We supply flight schools and test centres that train and examine drone pilots. They need a six-rotor training aircraft that survives students, packs away after each lesson and records every test flight.

1. Volume is 300 aircraft a year. The class our customers train on has 1,300 mm between opposite rotor axes.
2. Ready to fly, with batteries and logger, it weighs no more than 16 kg.
3. It carries up to 6 kg of flat training weights. These stand no more than 60 mm above two parallel round bars, 16 mm in diameter and 104 mm apart, and bring their own clamps for them.
4. Full thrust is at least twice the loaded weight.
5. Without a load it hovers for 18 minutes with a fifth of the charge left, drawing about 1,600 W. The schools' chargers serve 44.4 V packs.
6. A fault in one battery or its plug must not bring the aircraft down.
7. One person folds it without tools, batteries and logger in place. Folded, it stands on its own landing gear within 1,050 x 650 x 800 mm high. An unlocked arm must not drop.
8. A position logger works apart from the flight controls. It has its own supply for 4 hours, a radio link and two satellite aerials at least 450 mm apart. It comes off without opening the aircraft.
9. The aircraft takes a level landing at three times its loaded weight. Apart from the landing gear, nothing comes within 80 mm of the ground in flying trim.
10. The pilot can tell the nose from the tail at a glance.
11. After service, the satellite receiver and its compass can go back only one way round.
12. It is used outdoors in dry weather, 0 to 40 °C, over dusty or freshly cut grass. Field repairs need only hand tools.

## Design

**Design decisions**

1. **Load cases.** I take 14 kg for the aircraft and 6 kg for the weights: 20 kg, or 196 N. A landing at three times that is 589 N, or 147 N on each of four legs. The rotors lean in by 10°, so each gives cos 10° = 98.5% of its thrust as lift. A loaded hover therefore needs 196 / 6 / 0.985 = 33 N a rotor.

2. **Propellers: 22 inch.** Hover power falls as diameter grows. With 18-inch propellers, 1,600 W would become 1,600 x 22/18 = 1,960 W, and the flight about 17 minutes. With 24-inch ones (610 mm), neighbouring tips would pass 30 mm apart, as the hubs stand 640 mm apart. At 560 mm the gap is 80 mm. Each propeller gives about 79 N at 6,000 rpm for 2.2 N m.

3. **Direct-drive motors with open bells.** Torque follows thrust, so a loaded hover takes 2.2 x 33/79 = 0.92 N m of the motor's rated 1 N m. Full thrust takes 2.2 N m of its 3 N m peak. With so little left in hover the coils need air: it enters under the base's flange, rises through eleven holes and leaves through the bell, whose rim works as a fan. A closed bell would keep dust out but hold the heat in.

4. **Two 8 Ah packs in parallel.** Together they hold 44.4 x 16 = 710 Wh. One 16 Ah pack holds the same but fails need 6. Each pack has its own plug, 80 A fuse and pair of leads. A loaded hover takes about 61 A, which one 90 A plug carries alone. Each speed controller is limited to 38 A, so full throttle draws 228 A, or 114 A a plug against a 120 A peak rating. Those 5% assume that the packs share evenly, which has to be measured; if they don't, the 38 A must come down.

5. **Arms fold down beside tall legs.** Folded up, the motors would stand at 597 + 513 = 1,110 mm. Swung round level, they would end on a circle of 533 mm radius, at least 990 mm across both ways. Folded down they need height: the hinge is at 579 mm and the rotor axis 518 mm along the arm, with the lamp beyond. That sets the legs, and the folded pods clear the ground by about 19 mm. Four arms fold by 91.5°. The two side arms would then lay their blades about 259 mm from the middle, where the logger's aerials stand at 258 mm, so the lower plate stops them at 71°.

6. **A union nut locks each fold.** A cross pin 35 mm above the hinge with 0.1 mm of play would let the rotor move 518/35 x 0.1 = 1.5 mm. Instead, an M38 x 1.5 collar draws the heel of the arm against the end of the root's spigot. At 80 N of thrust the joint carries 80 x 0.518 = 41 N m, which presses the top of that face with 41/0.035 = 1.2 kN. The 5 mm hinge pin takes the same force. Its nut also squeezes the tongue between two bronze washers, so that friction holds an unlocked arm. One conical spring washer under the nut would press with about 3.2 kN, for 4.7 N m of friction. Two, nested, press with 5.1 kN, for 4.7 x 5.1/3.2 = 7.5 N m. A thin M4 nut is good for only 4.4 kN, so this one has full height.

7. **Arm tubes: 30 x 1 mm, 6061.** Where the tube leaves the heel, bending is 80 x 0.431 = 34.5 N m, or 54 MPa, and the motor rises about 3 mm. A 20 mm tube would bend over 11 mm. Carbon would save about 0.3 kg over six arms, but it can crack unseen after a crash, while aluminium shows its dents.

8. **A hub of two plates with the roots between them.** The root's 41 N m would put about 500 MPa into one 3 mm plate 54 mm wide. Two plates 58.5 mm apart turn it into a pull and a push of 700 N. Moulded panels close the sides.

9. **Legs and rails: 7075 tube.** The legs splay by 21°, which spreads 144 mm at the hub to 562 mm at the skids. Two 16 mm rails tie the legs together, 104 mm apart, and take the weights. In a level landing a leg bears 147 N x 0.187 m = 27.5 N m at its socket, or 128 MPa, even with no help from the rails. A student who touches one skid first doubles that to 256 MPa, close to the yield of 6061 (about 275 MPa); 7075 has about 500. One rail alone would carry the 6 kg at three times its weight with 93 MPa.

10. **The logger has its own bar.** A 25 mm tube behind the front legs holds the box, the whip and a satellite aerial at each end. Cable ties hold it to the rear legs and rail, so it comes off with a cutter. The box fills the middle below the rails, so the weights stand on top, in 77 mm under the lower pack.

11. **Nose and compass.** Yellow tape marks the front arms, legs and skids, and the front lamps have red lenses. The cover's posts and the aerial's screws are unevenly spaced, and a spring pin clocks each end of the mast.

12. **Leads through the folds.** A power pair and a signal lead run inside each arm, 17 mm above the hinge. Folding draws 17 x 1.6 rad = 27 mm from a bow in the hub. A silicone bush in the heel keeps the leads off its edges.

**How the pieces are made**

- Lower plate, deck, damper plate and aerial plate: laser-cut 6061. The battery tray is 5052, because it is bent.
- Roots, collars, heels, motor bases and bells: turned, then milled where needed. Heels are 7075.
- Hinge pins, motor shafts and blade pivots: 420 steel, turned, hardened and ground.
- Motor pods: 1,800 pairs a year, die-cast in A380. Each half stands on its parting face with 2° of draft. The speed controller is screwed to the metal floor, which cools it.
- Blades (3,600 a year) and tube clamps (4,800 halves): moulded in glass-filled nylon.
- Panels, cover, logger case and lid: moulded in ASA.
- Bought: stators, magnets, 688 bearings, speed controllers, flight electronics, aerials, packs, plugs, fuses, straps and fasteners.

**Order of assembly and service**

1. Build each motor, screw it to its pod shell, and close the pod round its arm tube.
2. Screw the leg sockets, power board and posts to the lower plate, and fix the pack leads.
3. Pin each arm to its root, set the friction, screw the root down and plug in its leads.
4. Add panels, deck, electronics and cover.
5. Fit tray, legs, rails, logger and skids.
6. Strap in the packs. Fit the propellers last.

With the cover removed, an arm comes off with its root by eight M4 screws; its plug is reached through a window in the deck.

**Check against the brief**

1. Rotor axes: met, 1,300 mm.
2. Mass: 14 kg estimated; to be weighed.
3. Weights: 6 kg on 16 mm rails 104 mm apart, with 77 mm of height against 60; met but for the clamps. On the rear rail, the logger's box and ties leave room for the clamps only between 70 and 118 mm either side of the middle. The buyer still has to say whether they fit there; if not, the box or ties must move.
4. Thrust: 6 x 79 x 0.985 = 467 N, 2.4 times the loaded weight; to be tested on a stand.
5. Endurance: 710 x 0.8 / 1,600 = 21 minutes; to be tested. The packs are 44.4 V, as the chargers need.
6. Battery fault: missed. With a pack or plug dead, the aircraft stays up only if the pilot then lands gently. The other pack's 80 A fuse carries a loaded hover at 61 A, but not full throttle at 228 A. With a short inside a pack, the good pack's fuse carries the short and the motors together, and can blow first. An ideal diode in each plus lead must keep the good pack from feeding the short; its heat and mass have to be worked out. The flight controller needs a current sensor on each plus lead, as the one round both can't show that a pack has dropped out, and must then hold the total draw under 80 A, so that a student's full throttle can't blow the last fuse. In the hub the plus leads lie 7 mm apart, too close for a sensor each, so their way has to be worked out anew. The power board itself is single.
7. Folding: size met, about 940 x 550 x 694 mm. Collars and blades turn by hand, with packs and logger in place. An unlocked arm has an estimated 7.5 N m of friction against 4.1 N m from its weight; to be tested. Dry friction can fall by a third, which still leaves 5 N m. Lifting a level arm takes (7.5 + 4.1) / 0.518 = 22 N at the rotor axis. Each collar takes some ten turns, which is slow six times over. The side arms' early stop accounts for the width.
8. Logger: aerials 516 mm apart, met. It has its own radio and no lead to the aircraft, and comes off by cutting five ties. Its cell gives 11.1 Wh / 2 W = 5.5 hours; to be tested.
9. Ground clearance: met, 104 mm under the whip. Landing: to be drop-tested. If the rails took nothing, the lower plate would see about 173 MPa across its middle and more beside the sockets. It is the first piece to bend if one skid lands alone, which doubles the stress to 346 MPa, past the 275 of 6061. Before release I must work out the rails' share and the stress beside the sockets, and thicken the plate if it still yields.
10. Nose marking: to be tested at flying distance.
11. Compass: met. Turned half round, the cover's holes miss its posts by 6 mm; the mast's pins and the aerial's uneven screws fix the rest.
12. Weather: pods are gasketed, but the open motors and the vents in the logger's lid let dust in; to be tested. So are the packs at 0 °C and, at 40 °C, the motors in a loaded hover, which leaves them only 8% of their rated torque. Repairs: met with hand keys and other hand tools, with a cutter for the ties; a bent arm is changed whole, as its tube is bonded and riveted.

The moulds for the cover, logger case and lid serve only 300 pieces a year each; not costed.

The model that follows doesn't yet have the diodes, or the limit on the draw with its two sensors. I won't release it until both are in and the lower plate's stress is settled.

design.py (build123d, millimetres) builds the pieces and their assembly, and ends with product, the parts list, where each made piece names the folder of its shop programs. Its other words: bodies: what moves as one, the first standing still; joins: how the copies of a body hold; joints: a tree, each at 0 in the pose drawn; stops: copies that meet at the end of a range; couples: gears, screws, belts and cables; cables: drawn only; order: each copy with the way it comes from, and how far; show: about six seconds of the product at work; yearly: how many are made in a year; spec: the ratings, loads, sizes and flows of such a product; drives: what moves each axis; tools: tool points with their payload; balances: it walks, flies, swims or balances; tolerances: datums, sizes and fits that matter, by piece. Part 1 of 3:

FILE: design.py
"""Training hexacopter: 1300 mm wheelbase, six folding arms, tall skids and a flight logger. The nose points to -y."""

import functools
from math import acos, atan2, cos, degrees, hypot, pi, radians, sin, sqrt, tan

from build123d import *


CLEAR_M3, CLEAR_M4, CLEAR_M5, TAPPING_PILOT = 3.4, 4.5, 5.5, 2.3
TUBE_WALL = 1
SLEEVE_WALL = 0.3
GLUE = 0.15  # bond line round a raw tube
DRAFT = 2

# Rotor layout: rotor 1 is the left one of the yellow pair, and the others follow clockwise from above
ARMS = range(6)
ARM_ANGLES = [(240 - 60 * k) % 360 for k in ARMS]
YELLOW_ARMS = (0, 5)
DIHEDRAL = 10
ROOT_R, ROOT_Z = 145, 597  # the arm's axis at the root's face
ARM_L = 513  # root face to motor axis
PROP_HEADINGS = [-35, -20, -25, -23, -20, -30]

# Hub
BELLY_Z, BELLY_T = 563, 3
DECK_Z, DECK_T = 622, 2
FLOOR_Z, DECK_TOP = BELLY_Z + BELLY_T, DECK_Z + DECK_T
BELLY_REACH = 146
FOLD_SEAT_W, FOLD_SEAT_DEPTH = 24, 2
HUB_ROWS = [(FLOOR_Z, 129), (ROOT_Z, 141), (DECK_Z, 137)]  # height, radius at which a side panel meets a root
FACET_RISE, FACET_RUN = 11.5, 23.5
SHELL_WALL = 2
PANEL_BACK, PANEL_GAP, PANEL_DRAFT = 121, 0.3, 0.6
TAB_W, TAB_H, TAB_PLAY = 20, 2, 0.2
DECK_INSET = 3
WINDOW_FROM, WINDOW_TO, WINDOW_W = 42, 102, 26
POST_R, POST_D = 118, 7
POST_ANGLES = (42, 138, 219, 321)  # the rear pair stands closer, so that the cover and its compass fit one way only
COVER_STANDOFF, BOARD_STANDOFF = 5, 8
GROMMETS = {"power": ((0, 100), 22, 16), "radio": ((-14, -84), 12, 8), "receiver": ((100, -8), 12, 8)}  # place, hole, bore

# Cover: height and inset of the shoulder, then height and quarter outline of the canopy
SHOULDER_ROWS = [(DECK_Z, 0), (631, 1.2), (644, 30)]
CANOPY_ROWS = [(626, [(60, 60), (42, 130.5), (20.5, 142)]), (651, [(54, 56), (39, 126), (19, 137)]),
               (665, [(43, 46), (31, 92), (15, 100)]), (674, [(26, 20), (20, 38), (10, 42)])]
CANOPY_ROOM = [(-2, 1.95), (-1.4, 1.45), (-1.9, 0.8), (-2, 0.3)]  # drop and inset of the inside at each row
HOOD_FROM, HOOD_TO, HOOD_TOP, HOOD_TOP_W = 96, 139.5, 637, 34
WELL_D, WELL_L = 13, 40
MAST_AT, MAST_PAD_D, MAST_PAD_Z = (116, -38), 24, 645
MAST_D, MAST_FOOT_D, MAST_H = 14, 20, 31
AERIAL_D, AERIAL_PLATE_T, AERIAL_H = 48, 2, 16
MAST_PIN_D, MAST_PIN_L, MAST_PIN_DEPTH, MAST_PIN_HOLE, FOOT_PIN_Y, TOP_PIN_Y = 2, 6, 4, 2.2, 6.5, 4.8  # pins keep the compass's heading
AERIAL_SCREW_R, AERIAL_SCREW_ANGLES, AERIAL_TAP_DEPTH = 15, (90, 230, 310), 5  # uneven, so that it fits one way only
LEAD_HOLE_AT, LEAD_HOLE_D = (94, -30), 5

# Root, in the arm's frame: x runs out along the arm
ROOT_W, ROOT_L = 54, 30
ROOT_BAR_D, ROOT_FACE_D, ROOT_CONE_L = 84, 64, 6
THREAD_D, THREAD_PITCH, SPIGOT_L, RELIEF_D, RELIEF_W = 38, 1.5, 16, 36, 3  # the spigot
ROOT_BORE, ROOT_POCKET_D, ROOT_WEB = 24, 44, 13
SLOT_FLOOR, SLOT_PLAY = -10.5, 0.2
PIN_X, PIN_Z, PIN_D = -5, -17, 5
PIN_PLAY, PIN_HEAD_D, PIN_THREAD_D, PIN_THREAD_L, PIN_RUN_OUT = 0.04, 8, 4, 9.5, 1.5
PIN_FLANGE_D, PIN_FLANGE_L, KEYWAY_W, KEYWAY_DEPTH, KEYWAY_REACH, KEYWAY_PLAY = 12, 2.5, 9, 3.5, 4, 0.1  # the flange's flats keep the pin from turning in the root
FRICTION_WASHER, PIN_SPRING = (10, 5.1, 0.5), (9, 4.3, 2, 2.14)  # outside, bore, thickness, and the fitted height of the two nested springs (2.3 free)
ROOT_SCREW_Y, ROOT_TOP_SCREWS, ROOT_FOOT_SCREWS = 20, (116, 128), (126, 137)
FOLD, SIDE_FOLD = 91.5, 71  # the lower plate stops the two side arms short of the logger's aerials
FOLDS = [FOLD if angle % 180 else SIDE_FOLD for angle in ARM_ANGLES]

# Heel, collar and tube
ARM_D = 30
TONGUE_W, TONGUE_TOP, TONGUE_RAMP, LUG_R, LUG_BAR_D, LUG_FRONT = 13.8, -6, 35, 5, 48, -0.3
HEEL_HEAD_D, SHOULDER_X = 36.2, 40
TUBE_FROM, HEEL_BORE, HEEL_BUSH_BORE, HEEL_BUSH_L = 24, 18, 9, 9
HEEL_D, HEEL_TO = 33, 82
COLLAR_FROM, COLLAR_L, COLLAR_D, COLLAR_TURNS = 0.5, 52, 42, 11
COLLAR_BORE, COLLAR_THREAD_TO = 36.4, 18.5
KNURL_TO, WAIST_D, RING_L = 33, 39.5, 9
O_RING_CORD, GROOVE_D, GROOVE_FROM, GROOVE_TO, COLLAR_LIP_D = 2.5, 37.1, 46.6, 50, 33.3
RIVET_D, RIVET_HEAD = 3.2, 6.7
RIVET_X = COLLAR_L + COLLAR_TURNS * THREAD_PITCH + RIVET_HEAD / 2  # its head ends the collar's travel
ARM_SLEEVE_FROM = 90

# Pod, about the motor's axis: z = 0 is the parting through the tube's axis
POD_D, POD_H, POD_WALL, POD_DECK = 68, 17, 2.5, 3
SOCKET_L, TUBE_STOP, POD_PASSAGE = 92, 36, 24
NOSE_FROM, NOSE_TO, NOSE_ROOT_W, NOSE_W, SHELL_NOSE_H, PAN_NOSE_H = 20, 47, 44, 37, 7, 16
LAMP_W, LAMP_H = 26, 13
RIB_FROM, RIB_PITCH, RIB_COUNT, RIB_T, RIB_W, RIB_TOP = -88, 6.5, 8, 3.4, 26, 20
CLAMP_XS, CLAMP_Y, CLAMP_GAP, CLAMP_W, CLAMP_H, CLAMP_TAP_DEPTH = (-80, -68), 19.5, 1.3, 7.5, 12, 9
EAR_D = 8
POD_SCREW_Y, POD_BOSS_W, POD_LAND_D, POD_LAND_H = 26.5, 6.5, 5.5, 1
GATE_LAND = 3
GASKET_W, GASKET_T = 3, 2
PEG_X, PEG_D = -52, 4
PILOT_D, PILOT_BORE, PILOT_H = 15.7, 13, 0.8
MOTOR_SCREW_R, LEAD_X, LEAD_D, PHASE_LEAD_D = 16, -25.5, 10, 3.8
ESC_SIZE, ESC_SCREW_X = (46, 34, 11), 14
PHASE_PLUG, PHASE_PITCH, PHASE_AT, PHASE_RETURN_Y = (8, 20, 10), 6, (-6, 6), -20
LENS_BACK, LENS_Z, LENS_FLANGE, LENS_L, LENS_WALL = NOSE_TO - 4.7, CLAMP_GAP - LAMP_H / 2 - 0.1, 1.5, 7, 1.5
LAMP_BOARD, LAMP_PADS = (28, 14, 1), [(-2, -3.5), (2, -3.5)]

# Motor, in the pod's frame
MOTOR_D, BASE_UNDER, BASE_TOP = 68, 19.2, 21
INLET_D, INLET_ANGLES = 9, range(-150, 180, 30)
STATOR_D, STATOR_BORE, STATOR_Z, STATOR_H, SLOTS, POLES = 61, 22, 23.5, 15, 24, 28
STATOR_SEAT_D, COIL_OVERHANG, AIR_GAP = 40, 1.7, 0.4
BEARING_D, BEARING_BORE, BEARING_W, BEARING_LIP_D = 16, 8, 5, 14  # 688
BEARING_ZS, BEARING_PRESS, SPACER_TOLERANCE = (18, 32), 0.014, 0.02
LIP_Z = BEARING_ZS[1] + BEARING_W
RING_BORE, RING_FROM, RING_TO = 65.4, 21.6, 42.2
BELL_UNDER, BELL_TOP, BELL_BOSS_D, BELL_BOSS_Z, BELL_NECK_D = 40.7, 45.5, 30, 47, 10.4
VENTS, VENT_R, VENT_W, VENT_ARC = 6, 23.5, 10, 24
RIM_VENT_W, RIM_VENT_TOP, RIM_VENT_ANGLE = 8, 44.5, 15
SHAFT_HEAD_D, SHAFT_HEAD_L, SHAFT_PLAY, SHAFT_PRESS, SHAFT_END = 12, 2.5, 0.01, 0.03, 18.4

# Propeller, 22 x 8 inch: about 79 N and 2.2 N m at 6000 rpm
PIVOT_X, PIVOT_D = 24, 8
PIVOT_PLAY, PIVOT_PRESS, PIVOT_HEAD_D, PIVOT_HEAD_L, PIVOT_PILOT_D, PIVOT_PILOT_L, PIVOT_TAP_DEPTH = 0.04, 0.03, 10, 1, 6, 2.3, 9
SEAT_L, SEAT_W, SEAT_T, CAP_T = 68, 24, 4, 2.5
PILLAR_X, PILLAR_Y, PILLAR_D = 6.5, 7.5, 6
BLADE_ROOT_W, BLADE_ROOT_T, BLADE_WASHER_D, BLADE_WASHER_T = 24, 6.5, 17, 0.5
EYE_D, BLADE_BUSH_L, BLADE_BUSH_PRESS = 10, 6, 0.04
WAVE_D, WAVE_BORE, WAVE_T, WAVE_H = 14, 8.2, 0.15, 0.6  # the wave washer is 1.08 high when free
PROP_GAP = WAVE_H + BLADE_ROOT_T + 2 * BLADE_WASHER_T
BLADE_Z = BELL_BOSS_Z + SEAT_T + WAVE_H + BLADE_WASHER_T + BLADE_ROOT_T / 2
CAP_Z = BELL_BOSS_Z + SEAT_T + PROP_GAP
BLADE_SWING, CAMBER = 105, 0.05
# distance from the pivot, leading edge, trailing edge, pitch angle, thickness, thickness at the edges
BLADE_ROWS = [(13, 12, -12, 0, BLADE_ROOT_T, BLADE_ROOT_T), (22, 12, -13, 4, 6, 4.6), (33, 13, -17, 14, 4.9, 2.2), (48, 15, -24, 18, 4.2, 1.1),
              (73, 17, -30, 16, 4, 0.9), (108, 17, -31, 13, 3.6, 0.9), (148, 16, -28, 10.5, 3.1, 0.9), (188, 13.5, -24, 8.5, 2.6, 0.9),
              (220, 10.5, -19, 7.5, 2.2, 0.9), (240, 7, -15, 7, 1.8, 0.9), (251, 2, -12, 7, 1.5, 0.9), (256, -4, -9, 7, 1.2, 0.9)]

# Landing gear
SPLAY, LEG_D, LEG_Y = 21, 18, 52
SKID_X, SKID_D, SKID_L = 281, 20, 490
BUMPER_D, BUMPER_L = 36, 95
SKID_Z = BUMPER_D / 2 + SLEEVE_WALL
RAIL_Z, RAIL_D = 293, 16
LEG_RUN = (BELLY_Z - SKID_Z) / cos(radians(SPLAY))  # along the leg, from the hub to the skid's axis
HIP_X = SKID_X - (BELLY_Z - SKID_Z) * tan(radians(SPLAY))
RAIL_X = SKID_X - (RAIL_Z - SKID_Z) * tan(radians(SPLAY))
LEG_FROM, LEG_L, RAIL_L = 24, 548, 322
HIP_W, HIP_INNER, HIP_OUTER, HIP_MOUTH, HIP_WALL, HIP_PAD = 24, -13, 21, 62, 12.5, -40
HIP_EAR, HIP_EAR_R, HIP_FILLET, HIP_CHAMFER = (42, 16.5), 6, 4.5, 1.5
HIP_SCREWS = [(x, y) for x in (-7, 15) for y in (-6.5, 6.5)]
HIP_BORE, HIP_PILOT, HIP_PILOT_L, HIP_LEAD_IN, HIP_LEAD_ANGLE = LEG_D + 0.1, 17.6, 0.5, 0.5, 30  # the bore is reamed, so that the pinch screw grips the leg
SLIT_W, SLIT_R, SLIT_END = 1.5, 25, (33, 32)
TEE_WALL, TEE_L, TEE_BRANCH, TEE_GAP = 2.5, 50, 48, 0.4
TEE_EAR_X, TEE_EAR_OUT, TEE_EAR_H, TEE_BOLT_X, TEE_SEAT = 37, 6, 6.5, 21, 12
LEG_SLEEVE_FROM, LEG_SLEEVE_L = 52, 214

# Battery tray and packs
TRAY_W, TRAY_L, TRAY_T, TRAY_Z = 184, 184, 3, 448
LIP_X, LIP_W, LIP_H, LIP_R, LIP_PLAY = 16, 24, 9.5, 3, 0.5  # end stops for the packs
LIP_PAD_H, LIP_PAD_T = 6, 2
HANGER_X, HANGER_D, HANGER_BORE, HANGER_TAP_DEPTH = -6.5, 12, 6, 12
PACK_SIZE, PACK_R = (78, 190, 65), 6
PAD_W, PAD_L, PAD_T, PAD_YS = 70, 26, 3, (-76, 0, 76)
STRAP_YS, STRAP_W, STRAP_T, STRAP_NOTCH = (-69, 69), 16, 1.2, 3
PACK_STRAP_Y, PACK_STRAP_STAGGER, PACK_STRAP_W = 39, 11, 20

# Electronics
BOARD_R, BOARD_T, BOARD_SCREW_R, OUTLET_R = 68, 2, 54, 50
BOARD_Z = FLOOR_Z + BOARD_STANDOFF
XT60, XT60_PITCH, XT60_PLUG_H = (8.2, 15.6, 15.5), 7.2, 8
XT90, XT90_PITCH = (21, 10.5, 24), 10.9
MAIN_FUSE = (13, 9, 44)
MAIN_LEAD_D, MAIN_LEAD_PITCH = 6, 6.6
TERMINAL, TERMINAL_Y, TERMINAL_PITCH, TERMINAL_HOLE = (12, 12, 13), 10, 18, 7.2
LUG_W, LUG_T, LUG_BARREL_D, LUG_BARREL_FROM, LUG_BARREL_TO = 10, 1.5, 7, 8, 20
SENSOR, SENSOR_Y, SENSOR_BORE, SENSOR_SCREW_X = (28, 10, 38), 75, 15, 9
AUX_AT, AUX_PITCH = (30, 15), 4.8
DAMPER_AT, DAMPER_NECK, DAMPER_H = (33, 22), 7, 10
DAMPER_D, DAMPER_WALL, DAMPER_BORE, DAMPER_LIP_H = 13, 0.8, 4, 1.5
DAMPER_PLATE = (82, 76, 2)
CONTROLLER = (48, 72, 16)
MODULE, MODULE_Y = (46, 30, 14), 100
RADIO, RADIO_AT = (22, 34, 34), (16, -82)
RECEIVER, RECEIVER_AT = (16, 24, 18), (118, -40)

# Flight logger, about the middle of its bar
BAR_D, BAR_L, BAR_Z, LOGGER_TILT = 25, 540, 230, 30
BAR_Y = LEG_Y - (LEG_D + BAR_D) / 2
STUB_X, STUB_D, STUB_H, STUD_D, STUD_L = 258, 22, 54, 6, 7
BAR_PLUG_L, BAR_PLUG_BORE, BAR_CAP_D, BAR_CAP_L = 24, 10, 28, 6
WHIP_X, WHIP_D, WHIP_L, WHIP_LEAN, WHIP_RING_D, WHIP_RING_L, WHIP_SEAT = -108, 11, 122, 21, 31, 11, 20
LID_L, LID_W, LID_Z, LID_TOP = 136, 84, 19.5, 41
CASE_L, CASE_W, CASE_FLOOR, CASE_DRAFT, CASE_FLANGE = 116, 82, -36, 4, 2.5
CASE_HUB_D, CASE_HUB_TO = 30, 62
LID_SCREW_AT, LID_BOSS_D = (62.5, 32), 5.8
CASE_PORTS = {"lamp": (17, -6, 3.2), "socket": (24, -23, 8.2), "switch": (34, -25, 4.5)}  # x, z, diameter
BAR_LEAD_X, BAR_LEAD_D = 25, 10
LOGGER_MODULE, LOGGER_CELL = (56, 48, 10), (60, 50, 8)
TIE_W, TIE_T, RAIL_TIE_XS, BOX_TIE_X = 4.8, 1.3, (-122, 122), -14

BOTTOM = (Align.CENTER, Align.CENTER, Align.MIN)
TOP = (Align.CENTER, Align.CENTER, Align.MAX)


# ---------------------------------------------------------------- sketches


def outline(points, plane=Plane.XY):
    """A polygon through the points, on that plane."""
    with BuildSketch(plane) as sketch:
        Polygon(*points, align=None)
    return sketch.sketch


def rounded(length, width, radius, plane=Plane.XY):
    with BuildSketch(plane) as sketch:
        RectangleRounded(length, width, radius)
    return sketch.sketch


def annulus(outer, inner, plane=Plane.XY):
    with BuildSketch(plane) as sketch:
        Circle(outer / 2)
        Circle(inner / 2, mode=Mode.SUBTRACT)
    return sketch.sketch


def discs(places, d, plane=Plane.XY):
    with BuildSketch(plane) as sketch:
        with Locations(*places):
            Circle(d / 2)
    return sketch.sketch


def level(z):
    return Plane.XY.offset(z)


def turn(point, angle):
    x, y = point
    return x * cos(radians(angle)) - y * sin(radians(angle)), x * sin(radians(angle)) + y * cos(radians(angle))


def ring_of(radius, angles):
    return [turn((radius, 0), a) for a in angles]


def corners(x, y):
    return [(x, y), (-x, y), (-x, -y), (x, -y)]


def panel_line(radius, gap=0):
    """The three facets between two roots, for a panel that faces +x."""
    x, y = turn((radius, ROOT_W / 2 + gap), -30)
    return [(x, y), (x + FACET_RISE, y + FACET_RUN), (x + FACET_RISE, -y - FACET_RUN), (x, -y)]


def hub_outline(radius, z, inset=0):
    with BuildSketch(level(z)) as sketch:
        Polygon(*[turn(p, 30 + 60 * k) for k in ARMS for p in panel_line(radius)], align=None)
        if inset:
            offset(amount=-inset, kind=Kind.INTERSECTION)
    return sketch.sketch


def tab_slots():
    with BuildSketch() as sketch:
        with PolarLocations(PANEL_BACK + SHELL_WALL / 2, 6, start_angle=30):
            Rectangle(SHELL_WALL + 2 * TAB_PLAY, TAB_W + 2 * TAB_PLAY)
    return sketch.sketch


def root_screws(radii):
    return [turn((r, side * ROOT_SCREW_Y), a) for a in ARM_ANGLES for r in radii for side in (-1, 1)]


POSTS = ring_of(POST_R, POST_ANGLES)
BOARD_SCREWS = ring_of(BOARD_SCREW_R, range(30, 360, 60))
HIPS = [(side, y) for side in (1, -1) for y in (-LEG_Y, LEG_Y)]
HANGERS = [(side * (HIP_X + HANGER_X), y) for side, y in HIPS]
TERMINALS = [(side * TERMINAL_PITCH / 2, TERMINAL_Y) for side in (-1, 1)]  # plus, minus
SENSOR_AT = (TERMINALS[0][0], SENSOR_Y)
SENSOR_SCREWS = [(SENSOR_AT[0] + side * SENSOR_SCREW_X, SENSOR_Y) for side in (-1, 1)]
AERIAL_SCREWS = ring_of(AERIAL_SCREW_R, AERIAL_SCREW_ANGLES)
FOOT_PIN_AT = (MAST_AT[0], MAST_AT[1] + FOOT_PIN_Y)


# ---------------------------------------------------------------- hub


def fold_seat(fold):
    """The radius at which the heel's round underside meets the top of the lower plate, with the arm folded so far."""
    (x, z), droop = turn((PIN_X, PIN_Z), DIHEDRAL), radians(fold - DIHEDRAL)
    return ROOT_R + x + (ROOT_Z + z - FLOOR_Z) / tan(droop) - (HEEL_HEAD_D / 2 + PIN_Z) / sin(droop)


def make_lower_plate():
    radius = HUB_ROWS[0][1]
    with BuildPart() as plate:
        with BuildSketch() as shape:
            add(hub_outline(radius, 0))
            with PolarLocations((radius + BELLY_REACH) / 2 - 1, 6):
                Rectangle(BELLY_REACH - radius + 2, ROOT_W)
            with PolarLocations(fold_seat(SIDE_FOLD) + FOLD_SEAT_DEPTH, 2):
                Rectangle(FOLD_SEAT_W, FOLD_SEAT_W, align=(Align.MAX, Align.CENTER))
            fillet(shape.vertices(), 2)
            with Locations(*[turn((fold_seat(fold) + HEEL_HEAD_D / 2, 0), angle) for fold, angle in zip(FOLDS, ARM_ANGLES)]):  # seats for the folded arms
                Circle(HEEL_HEAD_D / 2, mode=Mode.SUBTRACT)
            add(tab_slots(), mode=Mode.SUBTRACT)
            with Locations(*root_screws(ROOT_FOOT_SCREWS), *[(side * (HIP_X + x), at + y) for side, at in HIPS for x, y in HIP_SCREWS]):
                Circle(CLEAR_M4 / 2, mode=Mode.SUBTRACT)
            with Locations(*POSTS, *BOARD_SCREWS, *SENSOR_SCREWS):
                Circle(CLEAR_M3 / 2, mode=Mode.SUBTRACT)
            for at, hole, _ in GROMMETS.values():
                with Locations(at):
                    Circle(hole / 2, mode=Mode.SUBTRACT)
        extrude(amount=BELLY_T)
    return plate.part


def make_deck():
    with BuildPart() as deck:
        with BuildSketch() as shape:
            add(hub_outline(HUB_ROWS[-1][1], 0, DECK_INSET))
            fillet(shape.vertices(), 4)
            add(tab_slots(), mode=Mode.SUBTRACT)
            with PolarLocations((WINDOW_FROM + WINDOW_TO) / 2, 6):  # over the arms' plugs
                RectangleRounded(WINDOW_TO - WINDOW_FROM, WINDOW_W, 8, mode=Mode.SUBTRACT)
            for places, d in ((root_screws(ROOT_TOP_SCREWS), CLEAR_M4), (POSTS, CLEAR_M3), (corners(*DAMPER_AT), DAMPER_NECK)):
                with Locations(*places):
                    Circle(d / 2, mode=Mode.SUBTRACT)
        extrude(amount=DECK_T)
    return deck.part


def panel_band(inset):
    """The side panel's height between its flanges, drafted along x."""
    low, high, lean = FLOOR_Z + inset, DECK_Z - PANEL_GAP - inset, 60 * tan(radians(PANEL_DRAFT))
    return outline([(PANEL_BACK - 30, low - lean / 2), (PANEL_BACK + 60, low + lean), (PANEL_BACK + 60, high - lean), (PANEL_BACK - 30, high + lean / 2)], Plane.XZ)


def panel_sections(inset):
    """The panel's plan at each of the hub's rows, closed toward the middle of the hub."""
    sections = []
    for z, radius in HUB_ROWS:
        face = [(x - inset, y) for x, y in panel_line(radius, PANEL_GAP)]
        x, y = face[-1]
        back = (PANEL_BACK - 20, y + 20) if inset else (PANEL_BACK, y - (x - PANEL_BACK) * tan(radians(30)))
        sections.append(outline([*face, back, (back[0], -back[1])], level(z)))
    return sections


def make_side_panel():
    with BuildPart() as room:
        loft(panel_sections(SHELL_WALL * 1.1), ruled=True)
        extrude(panel_band(SHELL_WALL), amount=80, both=True, mode=Mode.INTERSECT)
    with BuildPart() as panel:
        loft(panel_sections(0), ruled=True)
        extrude(panel_band(0), amount=80, both=True, mode=Mode.INTERSECT)
        add(room.part, mode=Mode.SUBTRACT)
        for z in (FLOOR_Z - TAB_H / 2 + 0.5, DECK_Z + TAB_H / 2 - 0.5):  # tabs into both plates
            with Locations((PANEL_BACK + SHELL_WALL / 2, 0, z)):
                Box(SHELL_WALL, TAB_W, TAB_H + 1)
    return panel.part


def canopy_outline(z, quarter, inset=0):
    half = [*quarter, *[(-x, y) for x, y in reversed(quarter)]]
    with BuildSketch(level(z)) as sketch:
        Polygon(*half, *[(-x, -y) for x, y in half], align=None)
        if inset:
            offset(amount=-inset, kind=Kind.INTERSECTION)
    return sketch.sketch


@functools.cache
def cover_body(wall=0):
    """The cover as a solid; with a wall, the room under it."""
    radius, well_floor = HUB_ROWS[-1][1], DECK_TOP + COVER_STANDOFF + SHELL_WALL
    shoulder = [(z + drop * wall, inset + share * wall) for (z, inset), drop, share in zip(SHOULDER_ROWS, (-0.5, -0.6, -1), (0.94, 0.92, 0.2))]
    with BuildPart() as body:
        loft([hub_outline(radius, z, inset) for z, inset in shoulder], ruled=True)
        loft([canopy_outline(z + drop * bool(wall), quarter, inset * bool(wall)) for (z, quarter), (drop, inset) in zip(CANOPY_ROWS, CANOPY_ROOM)], ruled=True)
        hood = [(DECK_Z - wall / 2, HOOD_TO, ROOT_W - 1), (HOOD_TOP - 8, HOOD_TO - 0.5, ROOT_W - 3), (HOOD_TOP - wall, HOOD_TO - 3, HOOD_TOP_W + wall)]
        for angle in ARM_ANGLES:  # a hood over each root
            loft([outline([turn(p, angle) for p in ((HOOD_FROM, wall - w / 2), (to - wall, wall - w / 2), (to - wall, w / 2 - wall), (HOOD_FROM, w / 2 - wall))], level(z))
                  for z, to, w in hood], ruled=True)
        with Locations((*MAST_AT, MAST_PAD_Z - wall)):
            Cone(MAST_PAD_D / 2 - wall + 2, MAST_PAD_D / 2 - wall, 12, align=TOP)
        with BuildSketch(level(well_floor - wall)):  # wells for the four screws
            for angle in POST_ANGLES:
                with Locations(Rot(0, 0, angle) * Pos(POST_R + (WELL_L - WELL_D) / 2, 0)):
                    SlotOverall(WELL_L + 2 * wall, WELL_D + 2 * wall)
        extrude(amount=20, taper=-5, mode=Mode.SUBTRACT)
    return body.part


def cover_holes():
    return [(POSTS, CLEAR_M3), ([MAST_AT], CLEAR_M4), ([FOOT_PIN_AT], MAST_PIN_HOLE), ([LEAD_HOLE_AT], LEAD_HOLE_D)]


def make_cover():
    with BuildPart() as cover:
        add(cover_body())
        add(cover_body(SHELL_WALL), mode=Mode.SUBTRACT)
        for places, d in cover_holes():
            extrude(discs(places, d, level(DECK_Z)), amount=30, mode=Mode.SUBTRACT)
    return cover.part


def tapped_rod(d, length, thread, depth):
    """Half section of a rod along z with a tapped hole in each end."""
    r, t = d / 2, thread / 2
    return [(t, 0), (r - 0.3, 0), (r, 0.3), (r, length - 0.3), (r - 0.3, length), (t, length), (t, length - depth), (0, length - depth), (0, depth), (t, depth)]


def make_deck_post():
    with BuildPart() as post:
        revolve(outline(tapped_rod(POST_D, DECK_Z - FLOOR_Z, 3, 9), Plane.XZ), Axis.Z)
    return post.part


MAST_SECTION = [(2, 0), (MAST_FOOT_D / 2, 0), (MAST_FOOT_D / 2, 3), (MAST_D / 2, 8), (MAST_D / 2, MAST_H - 0.3), (MAST_D / 2 - 0.3, MAST_H),
                (2, MAST_H), (2, MAST_H - 10), (0, MAST_H - 10), (0, 10), (2, 10)]


def make_mast():
    with BuildPart() as mast:
        revolve(outline(MAST_SECTION, Plane.XZ), Axis.Z)
        for y, z in ((FOOT_PIN_Y, 0), (TOP_PIN_Y, MAST_H - MAST_PIN_DEPTH)):
            extrude(discs([(0, y)], MAST_PIN_D, level(z)), amount=MAST_PIN_DEPTH, mode=Mode.SUBTRACT)
    return mast.part


def make_aerial_plate():
    with BuildPart() as plate:
        extrude(annulus(AERIAL_D, CLEAR_M4), amount=AERIAL_PLATE_T)
        for places, d in ((AERIAL_SCREWS, CLEAR_M3), ([(0, TOP_PIN_Y)], MAST_PIN_HOLE)):
            extrude(discs(places, d), amount=AERIAL_PLATE_T, mode=Mode.SUBTRACT)
    return plate.part


def make_damper_plate():
    with BuildPart() as plate:
        extrude(rounded(*DAMPER_PLATE[:2], 10), amount=DAMPER_PLATE[2])
        extrude(discs(corners(*DAMPER_AT), DAMPER_NECK), amount=DAMPER_PLATE[2], mode=Mode.SUBTRACT)
        extrude(rounded(26, 46, 6), amount=DAMPER_PLATE[2], mode=Mode.SUBTRACT)
    return plate.part


OUTLET_PINS = [turn((OUTLET_R, side * XT60_PITCH / 2), a) for a in ARM_ANGLES for side in (-1, 1)]


def make_power_board():
    with BuildPart() as board:
        Cylinder(BOARD_R, BOARD_T, align=BOTTOM)
        for places, d in ((BOARD_SCREWS, 3.2), (OUTLET_PINS, 4.5), (TERMINALS, TERMINAL_HOLE)):
            extrude(discs(places, d), amount=BOARD_T, mode=Mode.SUBTRACT)
    return board.part


# ---------------------------------------------------------------- arm fold

ROOT_LEVEL = Plane(origin=(0, 0, 0), x_dir=(cos(radians(DIHEDRAL)), 0, -sin(radians(DIHEDRAL))), z_dir=(sin(radians(DIHEDRAL)), 0, cos(radians(DIHEDRAL))))
ROOT_TAP_DEPTH = 9
CHEEK_Y = TONGUE_W / 2 + FRICTION_WASHER[2]  # the cheek that the tongue is drawn against; the other stands SLOT_PLAY further off
ROOT_OUTSIDE = [(SPIGOT_L, THREAD_D / 2 - 1), (SPIGOT_L - 1, THREAD_D / 2), (RELIEF_W, THREAD_D / 2), (RELIEF_W, RELIEF_D / 2), (0, RELIEF_D / 2),
                (0, ROOT_FACE_D / 2), (-ROOT_CONE_L, ROOT_BAR_D / 2), (-ROOT_L, ROOT_BAR_D / 2)]
ROOT_INSIDE = [(-ROOT_L, ROOT_POCKET_D / 2 + 0.5), (0.5 - ROOT_L, ROOT_POCKET_D / 2), (-ROOT_WEB, ROOT_POCKET_D / 2), (-ROOT_WEB, ROOT_BORE / 2 + 1),
               (1 - ROOT_WEB, ROOT_BORE / 2), (SPIGOT_L - 0.5, ROOT_BORE / 2), (SPIGOT_L, ROOT_BORE / 2 + 0.5)]


def root_taps(radii):
    return [(r - ROOT_R, side * ROOT_SCREW_Y) for r in radii for side in (-1, 1)]


def make_root():
    top, foot = ROOT_LEVEL.offset(DECK_Z - ROOT_Z), ROOT_LEVEL.offset(FLOOR_Z - ROOT_Z)
    with BuildPart() as root:
        revolve(outline(ROOT_OUTSIDE + ROOT_INSIDE), Axis.X)
        with BuildSketch(foot):
            Rectangle(100, ROOT_W)
        extrude(amount=DECK_Z - FLOOR_Z, mode=Mode.INTERSECT)
        with Locations((SLOT_FLOOR, CHEEK_Y, 0)):
            Box(40, 2 * CHEEK_Y + SLOT_PLAY, 50, align=(Align.MIN, Align.MAX, Align.MAX), mode=Mode.SUBTRACT)
        for d, side in ((PIN_HEAD_D, 1), (PIN_D, -1)):
            extrude(discs([(PIN_X, PIN_Z)], d, Plane.XZ), amount=side * ROOT_W, mode=Mode.SUBTRACT)
        with BuildSketch(Plane.XZ.offset(ROOT_W / 2)):  # keyway for the pin's flange, open toward the root's face
            SlotCenterPoint((PIN_X, PIN_Z), (PIN_X - KEYWAY_REACH, PIN_Z), KEYWAY_W)
            with Locations((PIN_X, PIN_Z)):
                Rectangle(PIN_FLANGE_D, KEYWAY_W, align=(Align.MIN, Align.CENTER))
        extrude(amount=-KEYWAY_DEPTH, mode=Mode.SUBTRACT)
        extrude(discs(root_taps(ROOT_TOP_SCREWS), 4, top), amount=-ROOT_TAP_DEPTH, mode=Mode.SUBTRACT)
        extrude(discs(root_taps(ROOT_FOOT_SCREWS), 4, foot), amount=ROOT_TAP_DEPTH, mode=Mode.SUBTRACT)
    return root.part


HEEL_SOCKET_D, HEEL_BACK = ARM_D + 2 * GLUE, PIN_X - LUG_R
HEEL_OUTSIDE = [(HEEL_TO, HEEL_D / 2 - 0.4), (HEEL_TO - 0.4, HEEL_D / 2), (SHOULDER_X, HEEL_D / 2), (SHOULDER_X, HEEL_HEAD_D / 2 - 0.3), (SHOULDER_X - 0.3, HEEL_HEAD_D / 2),
                (LUG_FRONT, HEEL_HEAD_D / 2), (LUG_FRONT, LUG_BAR_D / 2), (HEEL_BACK, LUG_BAR_D / 2)]
HEEL_INSIDE = [(HEEL_BACK, HEEL_BORE / 2), (TUBE_FROM, HEEL_BORE / 2), (TUBE_FROM, HEEL_SOCKET_D / 2), (HEEL_TO - 0.4, HEEL_SOCKET_D / 2), (HEEL_TO, HEEL_SOCKET_D / 2 + 0.4)]
TONGUE_RAMP_FROM = (PIN_X - LUG_R * sin(radians(TONGUE_RAMP)), PIN_Z + LUG_R * cos(radians(TONGUE_RAMP)))
TONGUE_RAMP_TO = TONGUE_RAMP_FROM[0] + (TONGUE_TOP - TONGUE_RAMP_FROM[1]) / tan(radians(TONGUE_RAMP))


def make_heel():
    with BuildPart() as keep:
        with BuildSketch(Plane.XZ):  # the tongue, which the edge of the lower plate stops when folded
            with Locations((PIN_X, PIN_Z)):
                Circle(LUG_R)
            Polygon((PIN_X, PIN_Z - LUG_R), (SPIGOT_L, PIN_Z - LUG_R), (SPIGOT_L, TONGUE_TOP), (TONGUE_RAMP_TO, TONGUE_TOP), TONGUE_RAMP_FROM, (PIN_X, PIN_Z), align=None)
        extrude(amount=TONGUE_W / 2, both=True)
        with Locations((SPIGOT_L, 0, 0)):
            Box(HEEL_TO, LUG_BAR_D, LUG_BAR_D, align=(Align.MIN, Align.CENTER, Align.CENTER))
    with BuildPart() as heel:
        revolve(outline(HEEL_OUTSIDE + HEEL_INSIDE), Axis.X)
        add(keep.part, mode=Mode.INTERSECT)
        extrude(discs([(PIN_X, PIN_Z)], PIN_D, Plane.XZ), amount=TONGUE_W, both=True, mode=Mode.SUBTRACT)
        extrude(discs([(RIVET_X, 0)], RIVET_D + 0.1), amount=ARM_D, mode=Mode.SUBTRACT)
    return heel.part


COLLAR_OUTSIDE = [(COLLAR_L, COLLAR_D / 2 - 1), (COLLAR_L - 1, COLLAR_D / 2), (COLLAR_L - RING_L, COLLAR_D / 2), (COLLAR_L - RING_L, WAIST_D / 2),
                  (KNURL_TO, WAIST_D / 2), (KNURL_TO, COLLAR_D / 2), (COLLAR_FROM + 0.5, COLLAR_D / 2), (COLLAR_FROM, COLLAR_D / 2 - 0.5)]
COLLAR_INSIDE = [(COLLAR_FROM, THREAD_D / 2 + 0.3), (COLLAR_FROM + 0.3, THREAD_D / 2), (COLLAR_THREAD_TO, THREAD_D / 2), (COLLAR_THREAD_TO, COLLAR_BORE / 2),
                 (SHOULDER_X, COLLAR_BORE / 2), (SHOULDER_X, COLLAR_LIP_D / 2 + 0.2), (SHOULDER_X + 0.2, COLLAR_LIP_D / 2), (GROOVE_FROM, COLLAR_LIP_D / 2),
                 (GROOVE_FROM, GROOVE_D / 2), (GROOVE_TO, GROOVE_D / 2), (GROOVE_TO, COLLAR_LIP_D / 2), (COLLAR_L, COLLAR_LIP_D / 2)]


def make_collar():
    """A union nut: it screws onto the root's spigot, stays clear of the root's face, and draws the heel by its shoulder against the spigot's end.
    An O-ring in its lip brakes it against shaking loose. It is anodised all over, so that it doesn't gall on the root's bare thread.
    Thread, shoulder and O-ring get a dry PTFE film, as grease would creep onto the friction washers"""
    with BuildPart() as collar:
        revolve(outline(COLLAR_OUTSIDE + COLLAR_INSIDE), Axis.X)
    return collar.part


PIN_BACK, PIN_STEP, PIN_END = -ROOT_W / 2, ROOT_W / 2 - PIN_RUN_OUT, ROOT_W / 2 + PIN_THREAD_L
PIN_R, PIN_HEAD_R = (PIN_D - PIN_PLAY) / 2, (PIN_HEAD_D - PIN_PLAY) / 2
PIN_FLANGE_TO, PIN_FLATS = PIN_BACK + PIN_FLANGE_L, KEYWAY_W - KEYWAY_PLAY
PIN_OUTSIDE = [(PIN_THREAD_D / 2 - 0.5, PIN_END), (PIN_THREAD_D / 2, PIN_END - 0.5), (PIN_THREAD_D / 2, PIN_STEP), (PIN_R, PIN_STEP - 1), (PIN_R, -CHEEK_Y),
               (PIN_HEAD_R - 0.3, -CHEEK_Y), (PIN_HEAD_R, -CHEEK_Y - 0.3), (PIN_HEAD_R, PIN_FLANGE_TO), (PIN_FLANGE_D / 2, PIN_FLANGE_TO),
               (PIN_FLANGE_D / 2, PIN_BACK + 0.3), (PIN_FLANGE_D / 2 - 0.3, PIN_BACK)]


def make_fold_pin():
    """Its long head slides in one cheek and presses the tongue, between two friction washers, against the other. The flats of its flange slide in
    the root's keyway, clear of the floor, so that the arm can't turn it in its nut. The nut is set, with thread locker, until lifting the level arm takes 22 N at the rotor axis."""
    with BuildPart() as pin:
        revolve(outline([*PIN_OUTSIDE, (0, PIN_BACK), (0, PIN_END)], Plane.XZ), Axis.Z)
        with BuildSketch(level(PIN_BACK)):
            with GridLocations(1, PIN_FLATS + PIN_FLANGE_D, 1, 2):
                Rectangle(PIN_FLANGE_D, PIN_FLANGE_D)
        extrude(amount=PIN_FLANGE_L, mode=Mode.SUBTRACT)
    return pin.part


def tube(d, start, end, holes=()):
    """A tube along x; each hole is (x, diameter, 1 for the top wall, -1 for the bottom one, 0 for both)."""
    with BuildPart() as piece:
        extrude(annulus(d, d - 2 * TUBE_WALL, Plane.YZ.offset(start)), amount=end - start)
        for x, size, side in holes:
            extrude(discs([(x, 0)], size), amount=d * (side or 1), both=not side, mode=Mode.SUBTRACT)
    return piece.part


ARM_TUBE = (ARM_D, TUBE_FROM, ARM_L - TUBE_STOP, [(RIVET_X, RIVET_D + 0.2, 1), (ARM_L + PEG_X, PEG_D + 0.3, -1)])


def make_arm_tube():
    return tube(*ARM_TUBE)


# ---------------------------------------------------------------- pod

CLAMP_SCREWS = [(x, side * CLAMP_Y) for x in CLAMP_XS for side in (-1, 1)]
POD_SCREWS = [(0, -POD_SCREW_Y), (0, POD_SCREW_Y)]
MOTOR_SCREWS = ring_of(MOTOR_SCREW_R, range(45, 360, 90))
ESC_SCREWS = [(-ESC_SCREW_X, 0), (ESC_SCREW_X, 0)]
POD_TAP_DEPTH = 10
SHELL_ROOM, PAN_ROOM = (POD_DECK, SHELL_NOSE_H), (POD_WALL, PAN_NOSE_H, LAMP_H - CLAMP_GAP)


def nose_outline(inset):
    return outline([(NOSE_FROM, inset - NOSE_ROOT_W / 2), (NOSE_TO - inset, inset - NOSE_W / 2), (NOSE_TO - inset, NOSE_W / 2 - inset), (NOSE_FROM, NOSE_ROOT_W / 2 - inset)])


@functools.cache
def pod_room(floor, nose_h, window=0):
    """What the core forms in either half of the pod: the controller's room, the lamp's nose and window, and the tube's saddle."""
    with BuildPart() as room:
        extrude(discs([(0, 0)], POD_D - 2 * POD_WALL), amount=POD_H - floor, taper=DRAFT + 0.5)
        fillet(room.edges().sort_by(Axis.Z)[-1], 1.2)
        extrude(nose_outline(POD_WALL), amount=nose_h - POD_WALL, taper=DRAFT + 0.5)
        with BuildSketch():  # screw bosses, joined to the wall
            with PolarLocations(POD_SCREW_Y + EAR_D / 2, 2, start_angle=90):
                SlotCenterToCenter(EAR_D, POD_BOSS_W)
        extrude(amount=POD_H, taper=-DRAFT - 0.5, mode=Mode.SUBTRACT)
        if window:
            lean = window * tan(radians(DRAFT))
            extrude(outline([(-LAMP_W / 2 - lean, 0), (LAMP_W / 2 + lean, 0), (LAMP_W / 2, window), (-LAMP_W / 2, window)], Plane.YZ.offset(NOSE_TO - 6)), amount=8)
        revolve(outline([(-SOCKET_L - 2, 0), (-SOCKET_L - 2, ARM_D / 2), (-TUBE_STOP, ARM_D / 2), (0.6 - TUBE_STOP, POD_PASSAGE / 2), (-20, POD_PASSAGE / 2), (-20, 0)]), Axis.X, 180)
    return room.part


def pod_half(edge, nose_h, parting=0):
    """One half of the pod, standing on its parting face."""
    with BuildPart() as socket:
        revolve(outline([(-SOCKET_L, 0), (-SOCKET_L, ARM_D / 2 + POD_WALL), (-20, ARM_D / 2 + POD_WALL), (-20, 0)]), Axis.X, 180)
        land = parting + GATE_LAND
        end = [(-SOCKET_L, 0), (-SOCKET_L, land), (-SOCKET_L + (POD_H - land) * tan(radians(DRAFT)), POD_H), (0, POD_H), (0, 0)]
        extrude(outline(end, Plane.XZ), amount=POD_D, both=True, mode=Mode.INTERSECT)
    with BuildPart() as half:
        extrude(discs([(0, 0)], POD_D), amount=POD_H, taper=DRAFT)
        fillet(half.edges().sort_by(Axis.Z)[-1], edge)
        with BuildPart() as nose:
            extrude(nose_outline(0), amount=nose_h, taper=DRAFT)
            fillet(nose.edges().filter_by(lambda e: e.center().Z > 1 and e.center().X > NOSE_FROM + 1), 2)
        add(socket.part)
        with BuildSketch():  # tall bosses lead the clamp screws' pull into the socket's crown without bending its wall
            with Locations(*[(x, 0) for x in CLAMP_XS]):
                SlotCenterToCenter(2 * CLAMP_Y, CLAMP_W, rotation=90)
        extrude(amount=CLAMP_H, taper=DRAFT)
    return half.part


@functools.cache
def pod_shell_casting():
    with BuildPart() as shell:
        add(pod_half(0.8, SHELL_NOSE_H, CLAMP_GAP))
        with BuildSketch():  # cooling ribs
            with Locations(*[(RIB_FROM + k * RIB_PITCH, 0) for k in range(RIB_COUNT)]):
                RectangleRounded(RIB_T, RIB_W, 1.2)
        extrude(amount=RIB_TOP, taper=DRAFT)
        extrude(discs([(0, 0)], PILOT_D, level(POD_H)), amount=PILOT_H)  # centres the motor
        add(pod_room(*SHELL_ROOM), mode=Mode.SUBTRACT)
        split(bisect_by=level(CLAMP_GAP))  # the gap that lets the screws squeeze the tube
        extrude(discs(POD_SCREWS + CLAMP_SCREWS, POD_LAND_D, level(CLAMP_GAP)), amount=-POD_LAND_H)  # lands, which limit the squeeze on tube and gaskets
    return shell.part


def make_pod_shell():
    with BuildPart() as shell:
        add(pod_shell_casting())
        for places, d in (([(0, 0)], PILOT_BORE), (MOTOR_SCREWS, CLEAR_M4), ([(LEAD_X, 0)], LEAD_D)):
            extrude(discs(places, d, level(POD_H - POD_DECK - 3)), amount=8, mode=Mode.SUBTRACT)
        extrude(discs(CLAMP_SCREWS, CLEAR_M3), amount=CLAMP_H, mode=Mode.SUBTRACT)
        extrude(discs(POD_SCREWS, 3), amount=POD_TAP_DEPTH, mode=Mode.SUBTRACT)
    return shell.part


@functools.cache
def pod_pan_casting():
    """The pan stands on its parting face too, and is fitted upside down."""
    with BuildPart() as pan:
        add(pod_half(3, PAN_NOSE_H))
        add(pod_room(*PAN_ROOM), mode=Mode.SUBTRACT)
        with Locations((PEG_X, 0, ARM_D / 2 - 2)):  # clocks the pod on its tube
            Cone(PEG_D / 2 - 0.2, PEG_D / 2 + 0.1, 3, align=BOTTOM)
    return pan.part


def make_pod_pan():
    with BuildPart() as pan:
        add(pod_pan_casting())
        extrude(discs(POD_SCREWS + ESC_SCREWS, CLEAR_M3), amount=POD_H, mode=Mode.SUBTRACT)
        extrude(discs(CLAMP_SCREWS, 3), amount=CLAMP_TAP_DEPTH, mode=Mode.SUBTRACT)
    return pan.part


def make_pod_gasket():
    """Runs along one side of the parting, from the tube to the lens."""
    with BuildPart() as gasket:
        with BuildSketch():
            for inset, mode in ((0, Mode.ADD), (GASKET_W + 0.05, Mode.SUBTRACT)):
                Circle(POD_D / 2 - inset, mode=mode)
                add(nose_outline(inset), mode=mode)
                Rectangle(TUBE_STOP + 10 + inset, ARM_D + 2 * (POD_WALL + 0.1 - inset), align=(Align.MAX, Align.CENTER), mode=mode)
            with Locations((0, LENS_SIZE[0] / 2)):
                Rectangle(2 * POD_D, POD_D, align=(Align.CENTER, Align.MIN), mode=Mode.INTERSECT)
        extrude(amount=GASKET_T)
    return gasket.part


LENS_SIZE, LENS_FLANGE_H = (LAMP_W - 0.5, LAMP_H - 0.4), LAMP_H + 2


def make_lens():
    with BuildPart() as lens:
        extrude(rounded(LAMP_W + 3, LENS_FLANGE_H, 1), amount=LENS_FLANGE)
        extrude(rounded(*LENS_SIZE, 1.5, level(LENS_FLANGE)), amount=LENS_L - LENS_FLANGE, taper=1)
        fillet(lens.edges().group_by(Axis.Z)[-1], 1.2)
        extrude(rounded(LENS_SIZE[0] - 2 * LENS_WALL, LENS_SIZE[1] - 2 * LENS_WALL, 0.8), amount=LENS_L - LENS_WALL, taper=1, mode=Mode.SUBTRACT)
    return lens.part


def make_lamp_board():
    with BuildPart() as board:
        Box(*LAMP_BOARD, align=BOTTOM)
    return board.part


# ---------------------------------------------------------------- motor

BASE_TUBE_TOP, BEARING_SEAT_R = STATOR_Z + STATOR_H, (BEARING_D - BEARING_PRESS) / 2  # the middle of N7
BASE_OUTSIDE = [(STATOR_BORE / 2 - 0.5, BASE_TUBE_TOP), (STATOR_BORE / 2 - 0.02, BASE_TUBE_TOP - 0.5), (STATOR_BORE / 2 - 0.02, STATOR_Z), (STATOR_SEAT_D / 2, STATOR_Z),
                (STATOR_SEAT_D / 2, BASE_TOP), (MOTOR_D / 2 - 0.3, BASE_TOP), (MOTOR_D / 2, BASE_TOP - 0.3), (MOTOR_D / 2, BASE_UNDER + 0.3), (MOTOR_D / 2 - 0.3, BASE_UNDER),
                (STATOR_SEAT_D / 2, BASE_UNDER), (STATOR_SEAT_D / 2, POD_H)]
BASE_INSIDE = [(BEARING_D / 2 + 0.4, POD_H), (BEARING_SEAT_R, POD_H + 0.4), (BEARING_SEAT_R, LIP_Z), (BEARING_LIP_D / 2, LIP_Z), (BEARING_LIP_D / 2, BASE_TUBE_TOP)]

INLETS = ring_of(-LEAD_X, INLET_ANGLES)


def make_motor_base():
    """Cooling air comes in under its flange and rises through the inlets to the coils."""
    with BuildPart() as base:
        revolve(outline(BASE_OUTSIDE + BASE_INSIDE, Plane.XZ), Axis.Z)
        extrude(discs(MOTOR_SCREWS, 4), amount=STATOR_Z, mode=Mode.SUBTRACT)
        extrude(discs([(LEAD_X, 0)], LEAD_D), amount=STATOR_Z, mode=Mode.SUBTRACT)
        extrude(discs(INLETS, INLET_D), amount=STATOR_Z, mode=Mode.SUBTRACT)
    return base.part


SPACER_D, SPACER_BORE, SPACER_L = BEARING_D - 0.1, 13.5, BEARING_ZS[1] - BEARING_ZS[0] - BEARING_W


def make_bearing_spacer():
    with BuildPart() as spacer:
        extrude(annulus(SPACER_D, SPACER_BORE), amount=SPACER_L)
    return spacer.part


INNER_SPACER_D, INNER_SPACER_BORE = 10.4, BEARING_BORE + 0.1


def make_inner_spacer():
    """Carries the shaft screw's clamp from one inner ring to the other, past the balls."""
    with BuildPart() as spacer:
        extrude(annulus(INNER_SPACER_D, INNER_SPACER_BORE), amount=SPACER_L)
    return spacer.part


def make_flux_ring():
    with BuildPart() as ring:
        extrude(annulus(MOTOR_D, RING_BORE, level(RING_FROM)), amount=RING_TO - RING_FROM)
    return ring.part


PILLARS = corners(PILLAR_X, PILLAR_Y)
PIVOTS = [(PIVOT_X, 0), (-PIVOT_X, 0)]
BELL_LOWER = [(BELL_NECK_D / 2, LIP_Z), (BELL_NECK_D / 2, BELL_UNDER), (RING_BORE / 2 - 0.4, BELL_UNDER), (RING_BORE / 2 - 0.02, BELL_UNDER + 0.4),
              (RING_BORE / 2 - 0.02, RING_TO), (MOTOR_D / 2, RING_TO)]

BELL_UPPER = [(MOTOR_D / 2, BELL_TOP - 0.4), (MOTOR_D / 2 - 0.6, BELL_TOP), (BELL_BOSS_D / 2 + 1.5, BELL_TOP), (BELL_BOSS_D / 2, BELL_BOSS_Z)]


def make_bell():
    """The lands between the rim's vents are a fan, which draws air through the coils. The finished rotor is balanced to G6.3 with epoxy putty in the spokes' corners"""
    with BuildPart() as bell:
        revolve(outline([(BEARING_BORE / 2, LIP_Z), *BELL_LOWER, *BELL_UPPER, (BEARING_BORE / 2 + 0.3, BELL_BOSS_Z), (BEARING_BORE / 2, BELL_BOSS_Z - 0.3)], Plane.XZ), Axis.Z)
        with BuildSketch():  # vents
            with PolarLocations(0, VENTS):
                SlotArc(Edge.make_three_point_arc(*ring_of(VENT_R, (-VENT_ARC / 2, 0, VENT_ARC / 2))), VENT_W)
        extrude(amount=BELL_BOSS_Z, mode=Mode.SUBTRACT)
        with BuildSketch(level(BELL_UNDER)):  # two ways from each vent out through the rim
            for side in (-1, 1):
                with PolarLocations(VENT_R + MOTOR_D / 4, VENTS, start_angle=side * RIM_VENT_ANGLE):
                    SlotCenterToCenter(MOTOR_D / 2, RIM_VENT_W)
        extrude(amount=RIM_VENT_TOP - BELL_UNDER, mode=Mode.SUBTRACT)
        extrude(discs(PILLARS, 3), amount=BELL_BOSS_Z, mode=Mode.SUBTRACT)
    return bell.part


SHAFT_TAP_DEPTH, SHAFT_R, SHAFT_PRESS_R = 9, (BEARING_BORE - SHAFT_PLAY) / 2, (BEARING_BORE + SHAFT_PRESS) / 2
SHAFT_OUTSIDE = [(SHAFT_R - 0.4, SHAFT_END), (SHAFT_R, SHAFT_END + 0.4), (SHAFT_R, LIP_Z + 0.2), (SHAFT_PRESS_R, LIP_Z + 0.7), (SHAFT_PRESS_R, BELL_BOSS_Z),
                 (SHAFT_HEAD_D / 2 - 0.03, BELL_BOSS_Z), (SHAFT_HEAD_D / 2 - 0.03, BELL_BOSS_Z + SHAFT_HEAD_L - 0.5), (SHAFT_HEAD_D / 2 - 0.5, BELL_BOSS_Z + SHAFT_HEAD_L)]


def make_motor_shaft():
    with BuildPart() as shaft:
        revolve(outline([*SHAFT_OUTSIDE, (0, BELL_BOSS_Z + SHAFT_HEAD_L), (0, SHAFT_END)], Plane.XZ), Axis.Z)
        extrude(discs([(0, 0)], 4, level(SHAFT_END)), amount=SHAFT_TAP_DEPTH, mode=Mode.SUBTRACT)
    return shaft.part


# ---------------------------------------------------------------- propeller


def seat_outline():
    with BuildSketch() as sketch:
        SlotOverall(SEAT_L, SEAT_W)
    return sketch.sketch


def make_propeller_seat():
    with BuildPart() as seat:
        extrude(seat_outline(), amount=SEAT_T)
        extrude(discs(PILLARS, PILLAR_D), amount=SEAT_T + PROP_GAP)
        for places, d in ((PILLARS, CLEAR_M3), (PIVOTS, PIVOT_D), ([(0, 0)], SHAFT_HEAD_D)):
            extrude(discs(places, d), amount=SEAT_T + PROP_GAP, mode=Mode.SUBTRACT)
    return seat.part


def cap_blank():
    with BuildPart() as blank:
        extrude(seat_outline(), amount=CAP_T)
        for places, d in ((PILLARS, CLEAR_M3), ([(0, 0)], 8)):
            extrude(discs(places, d), amount=CAP_T, mode=Mode.SUBTRACT)
    return blank.part


def make_propeller_cap():
    with BuildPart() as cap:
        add(cap_blank())
        extrude(discs(PIVOTS, PIVOT_PILOT_D), amount=CAP_T, mode=Mode.SUBTRACT)
    return cap.part


PIVOT_SHOULDER = SEAT_T + PROP_GAP
PIVOT_TOP = PIVOT_SHOULDER + PIVOT_PILOT_L
PIVOT_PILOT_R, PIVOT_R, PIVOT_PRESS_R = (PIVOT_PILOT_D - PIVOT_PLAY / 2) / 2, (PIVOT_D - PIVOT_PLAY) / 2, (PIVOT_D + PIVOT_PRESS) / 2
PIVOT_OUTSIDE = [(PIVOT_PILOT_R - 0.3, PIVOT_TOP), (PIVOT_PILOT_R, PIVOT_TOP - 0.3), (PIVOT_PILOT_R, PIVOT_SHOULDER), (PIVOT_R - 0.2, PIVOT_SHOULDER), (PIVOT_R, PIVOT_SHOULDER - 0.2),
                 (PIVOT_R, SEAT_T + 0.3), (PIVOT_PRESS_R, SEAT_T), (PIVOT_PRESS_R, 0), (PIVOT_HEAD_D / 2, 0), (PIVOT_HEAD_D / 2, -PIVOT_HEAD_L)]


def make_pivot_pin():
    """Pressed into the seat and piloted in the cap, it takes the blade's pull in double shear. The pivot screw seats the cap on its shoulder,
    so that only the wave washer presses the blade: 25 N, for 0.08 N m of friction."""
    with BuildPart() as pin:
        revolve(outline([*PIVOT_OUTSIDE, (0, -PIVOT_HEAD_L), (0, PIVOT_TOP)], Plane.XZ), Axis.Z)
        extrude(discs([(0, 0)], 4, level(PIVOT_TOP)), amount=-PIVOT_TAP_DEPTH, mode=Mode.SUBTRACT)
    return pin.part


CHORD_STEPS = (0, 0.06, 0.18, 0.36, 0.58, 0.8, 1)


def camber_line(lead, trail, angle, thick, edge):
    """From the leading to the trailing edge; the arch dies out toward the flat root."""
    arch = 4 * CAMBER * (lead - trail) * (1 - edge / thick)
    return [(y, y * tan(radians(angle)) + arch * s * (1 - s)) for s in CHORD_STEPS for y in [lead + (trail - lead) * s]]


def aerofoil(x, lead, trail, angle, thick, edge):
    """A blade's section: thickest a third of the chord from the leading edge, with a blunt land at both edges."""
    middle = camber_line(lead, trail, angle, thick, edge)
    upper, lower = [[(y, z + side * (edge + (thick - edge) * 2.6 * sqrt(s) * (1 - s)) / 2) for s, (y, z) in zip(CHORD_STEPS, middle)] for side in (1, -1)]
    with BuildSketch(Plane.YZ.offset(x)) as sketch:
        with BuildLine():
            Spline(*upper)
            Line(upper[-1], lower[-1])
            Spline(*reversed(lower))
            Line(lower[0], upper[0])
        make_face()
    return sketch.sketch


@functools.cache
def blade_body(hand, eye):
    """Hand 1 turns counter-clockwise from above. 
    Blades are paired on a balance and their tips sanded, until their moments about the pivot agree within 0.1%"""
    with BuildPart() as blade:
        loft([aerofoil(*row) for row in BLADE_ROWS])
        with BuildSketch():
            Circle(BLADE_ROOT_W / 2)
            Rectangle(BLADE_ROWS[0][0], BLADE_ROOT_W, align=(Align.MIN, Align.CENTER))
            Circle(eye / 2, mode=Mode.SUBTRACT)
        extrude(amount=BLADE_ROOT_T / 2, both=True)
        if hand < 0:
            mirror(about=Plane.XZ, mode=Mode.REPLACE)
    return blade.part


def make_left_blade():
    return blade_body(1, EYE_D)


def make_right_blade():
    return blade_body(-1, EYE_D)


# ---------------------------------------------------------------- landing gear


def on_leg(along, out):
    """x and z in a leg socket, from a distance down the leg and one square to it, outward."""
    return turn((out, -along), SPLAY)


def hip_outline():
    mouth_in, pad_x = on_leg(HIP_MOUTH, -HIP_WALL), -HIP_PAD * tan(radians(SPLAY)) - HIP_WALL / cos(radians(SPLAY))
    knee = (HIP_OUTER, -(HIP_OUTER - HIP_WALL / cos(radians(SPLAY))) / tan(radians(SPLAY)))
    with BuildSketch(Plane.XZ) as sketch:
        Polygon((HIP_INNER, 0), (HIP_INNER, HIP_PAD), (pad_x, HIP_PAD), mouth_in, on_leg(HIP_MOUTH, HIP_WALL), knee, (HIP_OUTER, 0), align=None)
        with Locations(on_leg(*HIP_EAR)):
            Circle(HIP_EAR_R)
        hollows = [(pad_x, HIP_PAD), knee, *[on_leg(HIP_EAR[0] + side * sqrt(HIP_EAR_R**2 - (HIP_EAR[1] - HIP_WALL) ** 2), HIP_WALL) for side in (-1, 1)]]
        fillet([sketch.vertices().sort_by_distance(p)[0] for p in hollows], HIP_FILLET)
    return sketch.sketch


HIP_TAP_DEPTH = 10
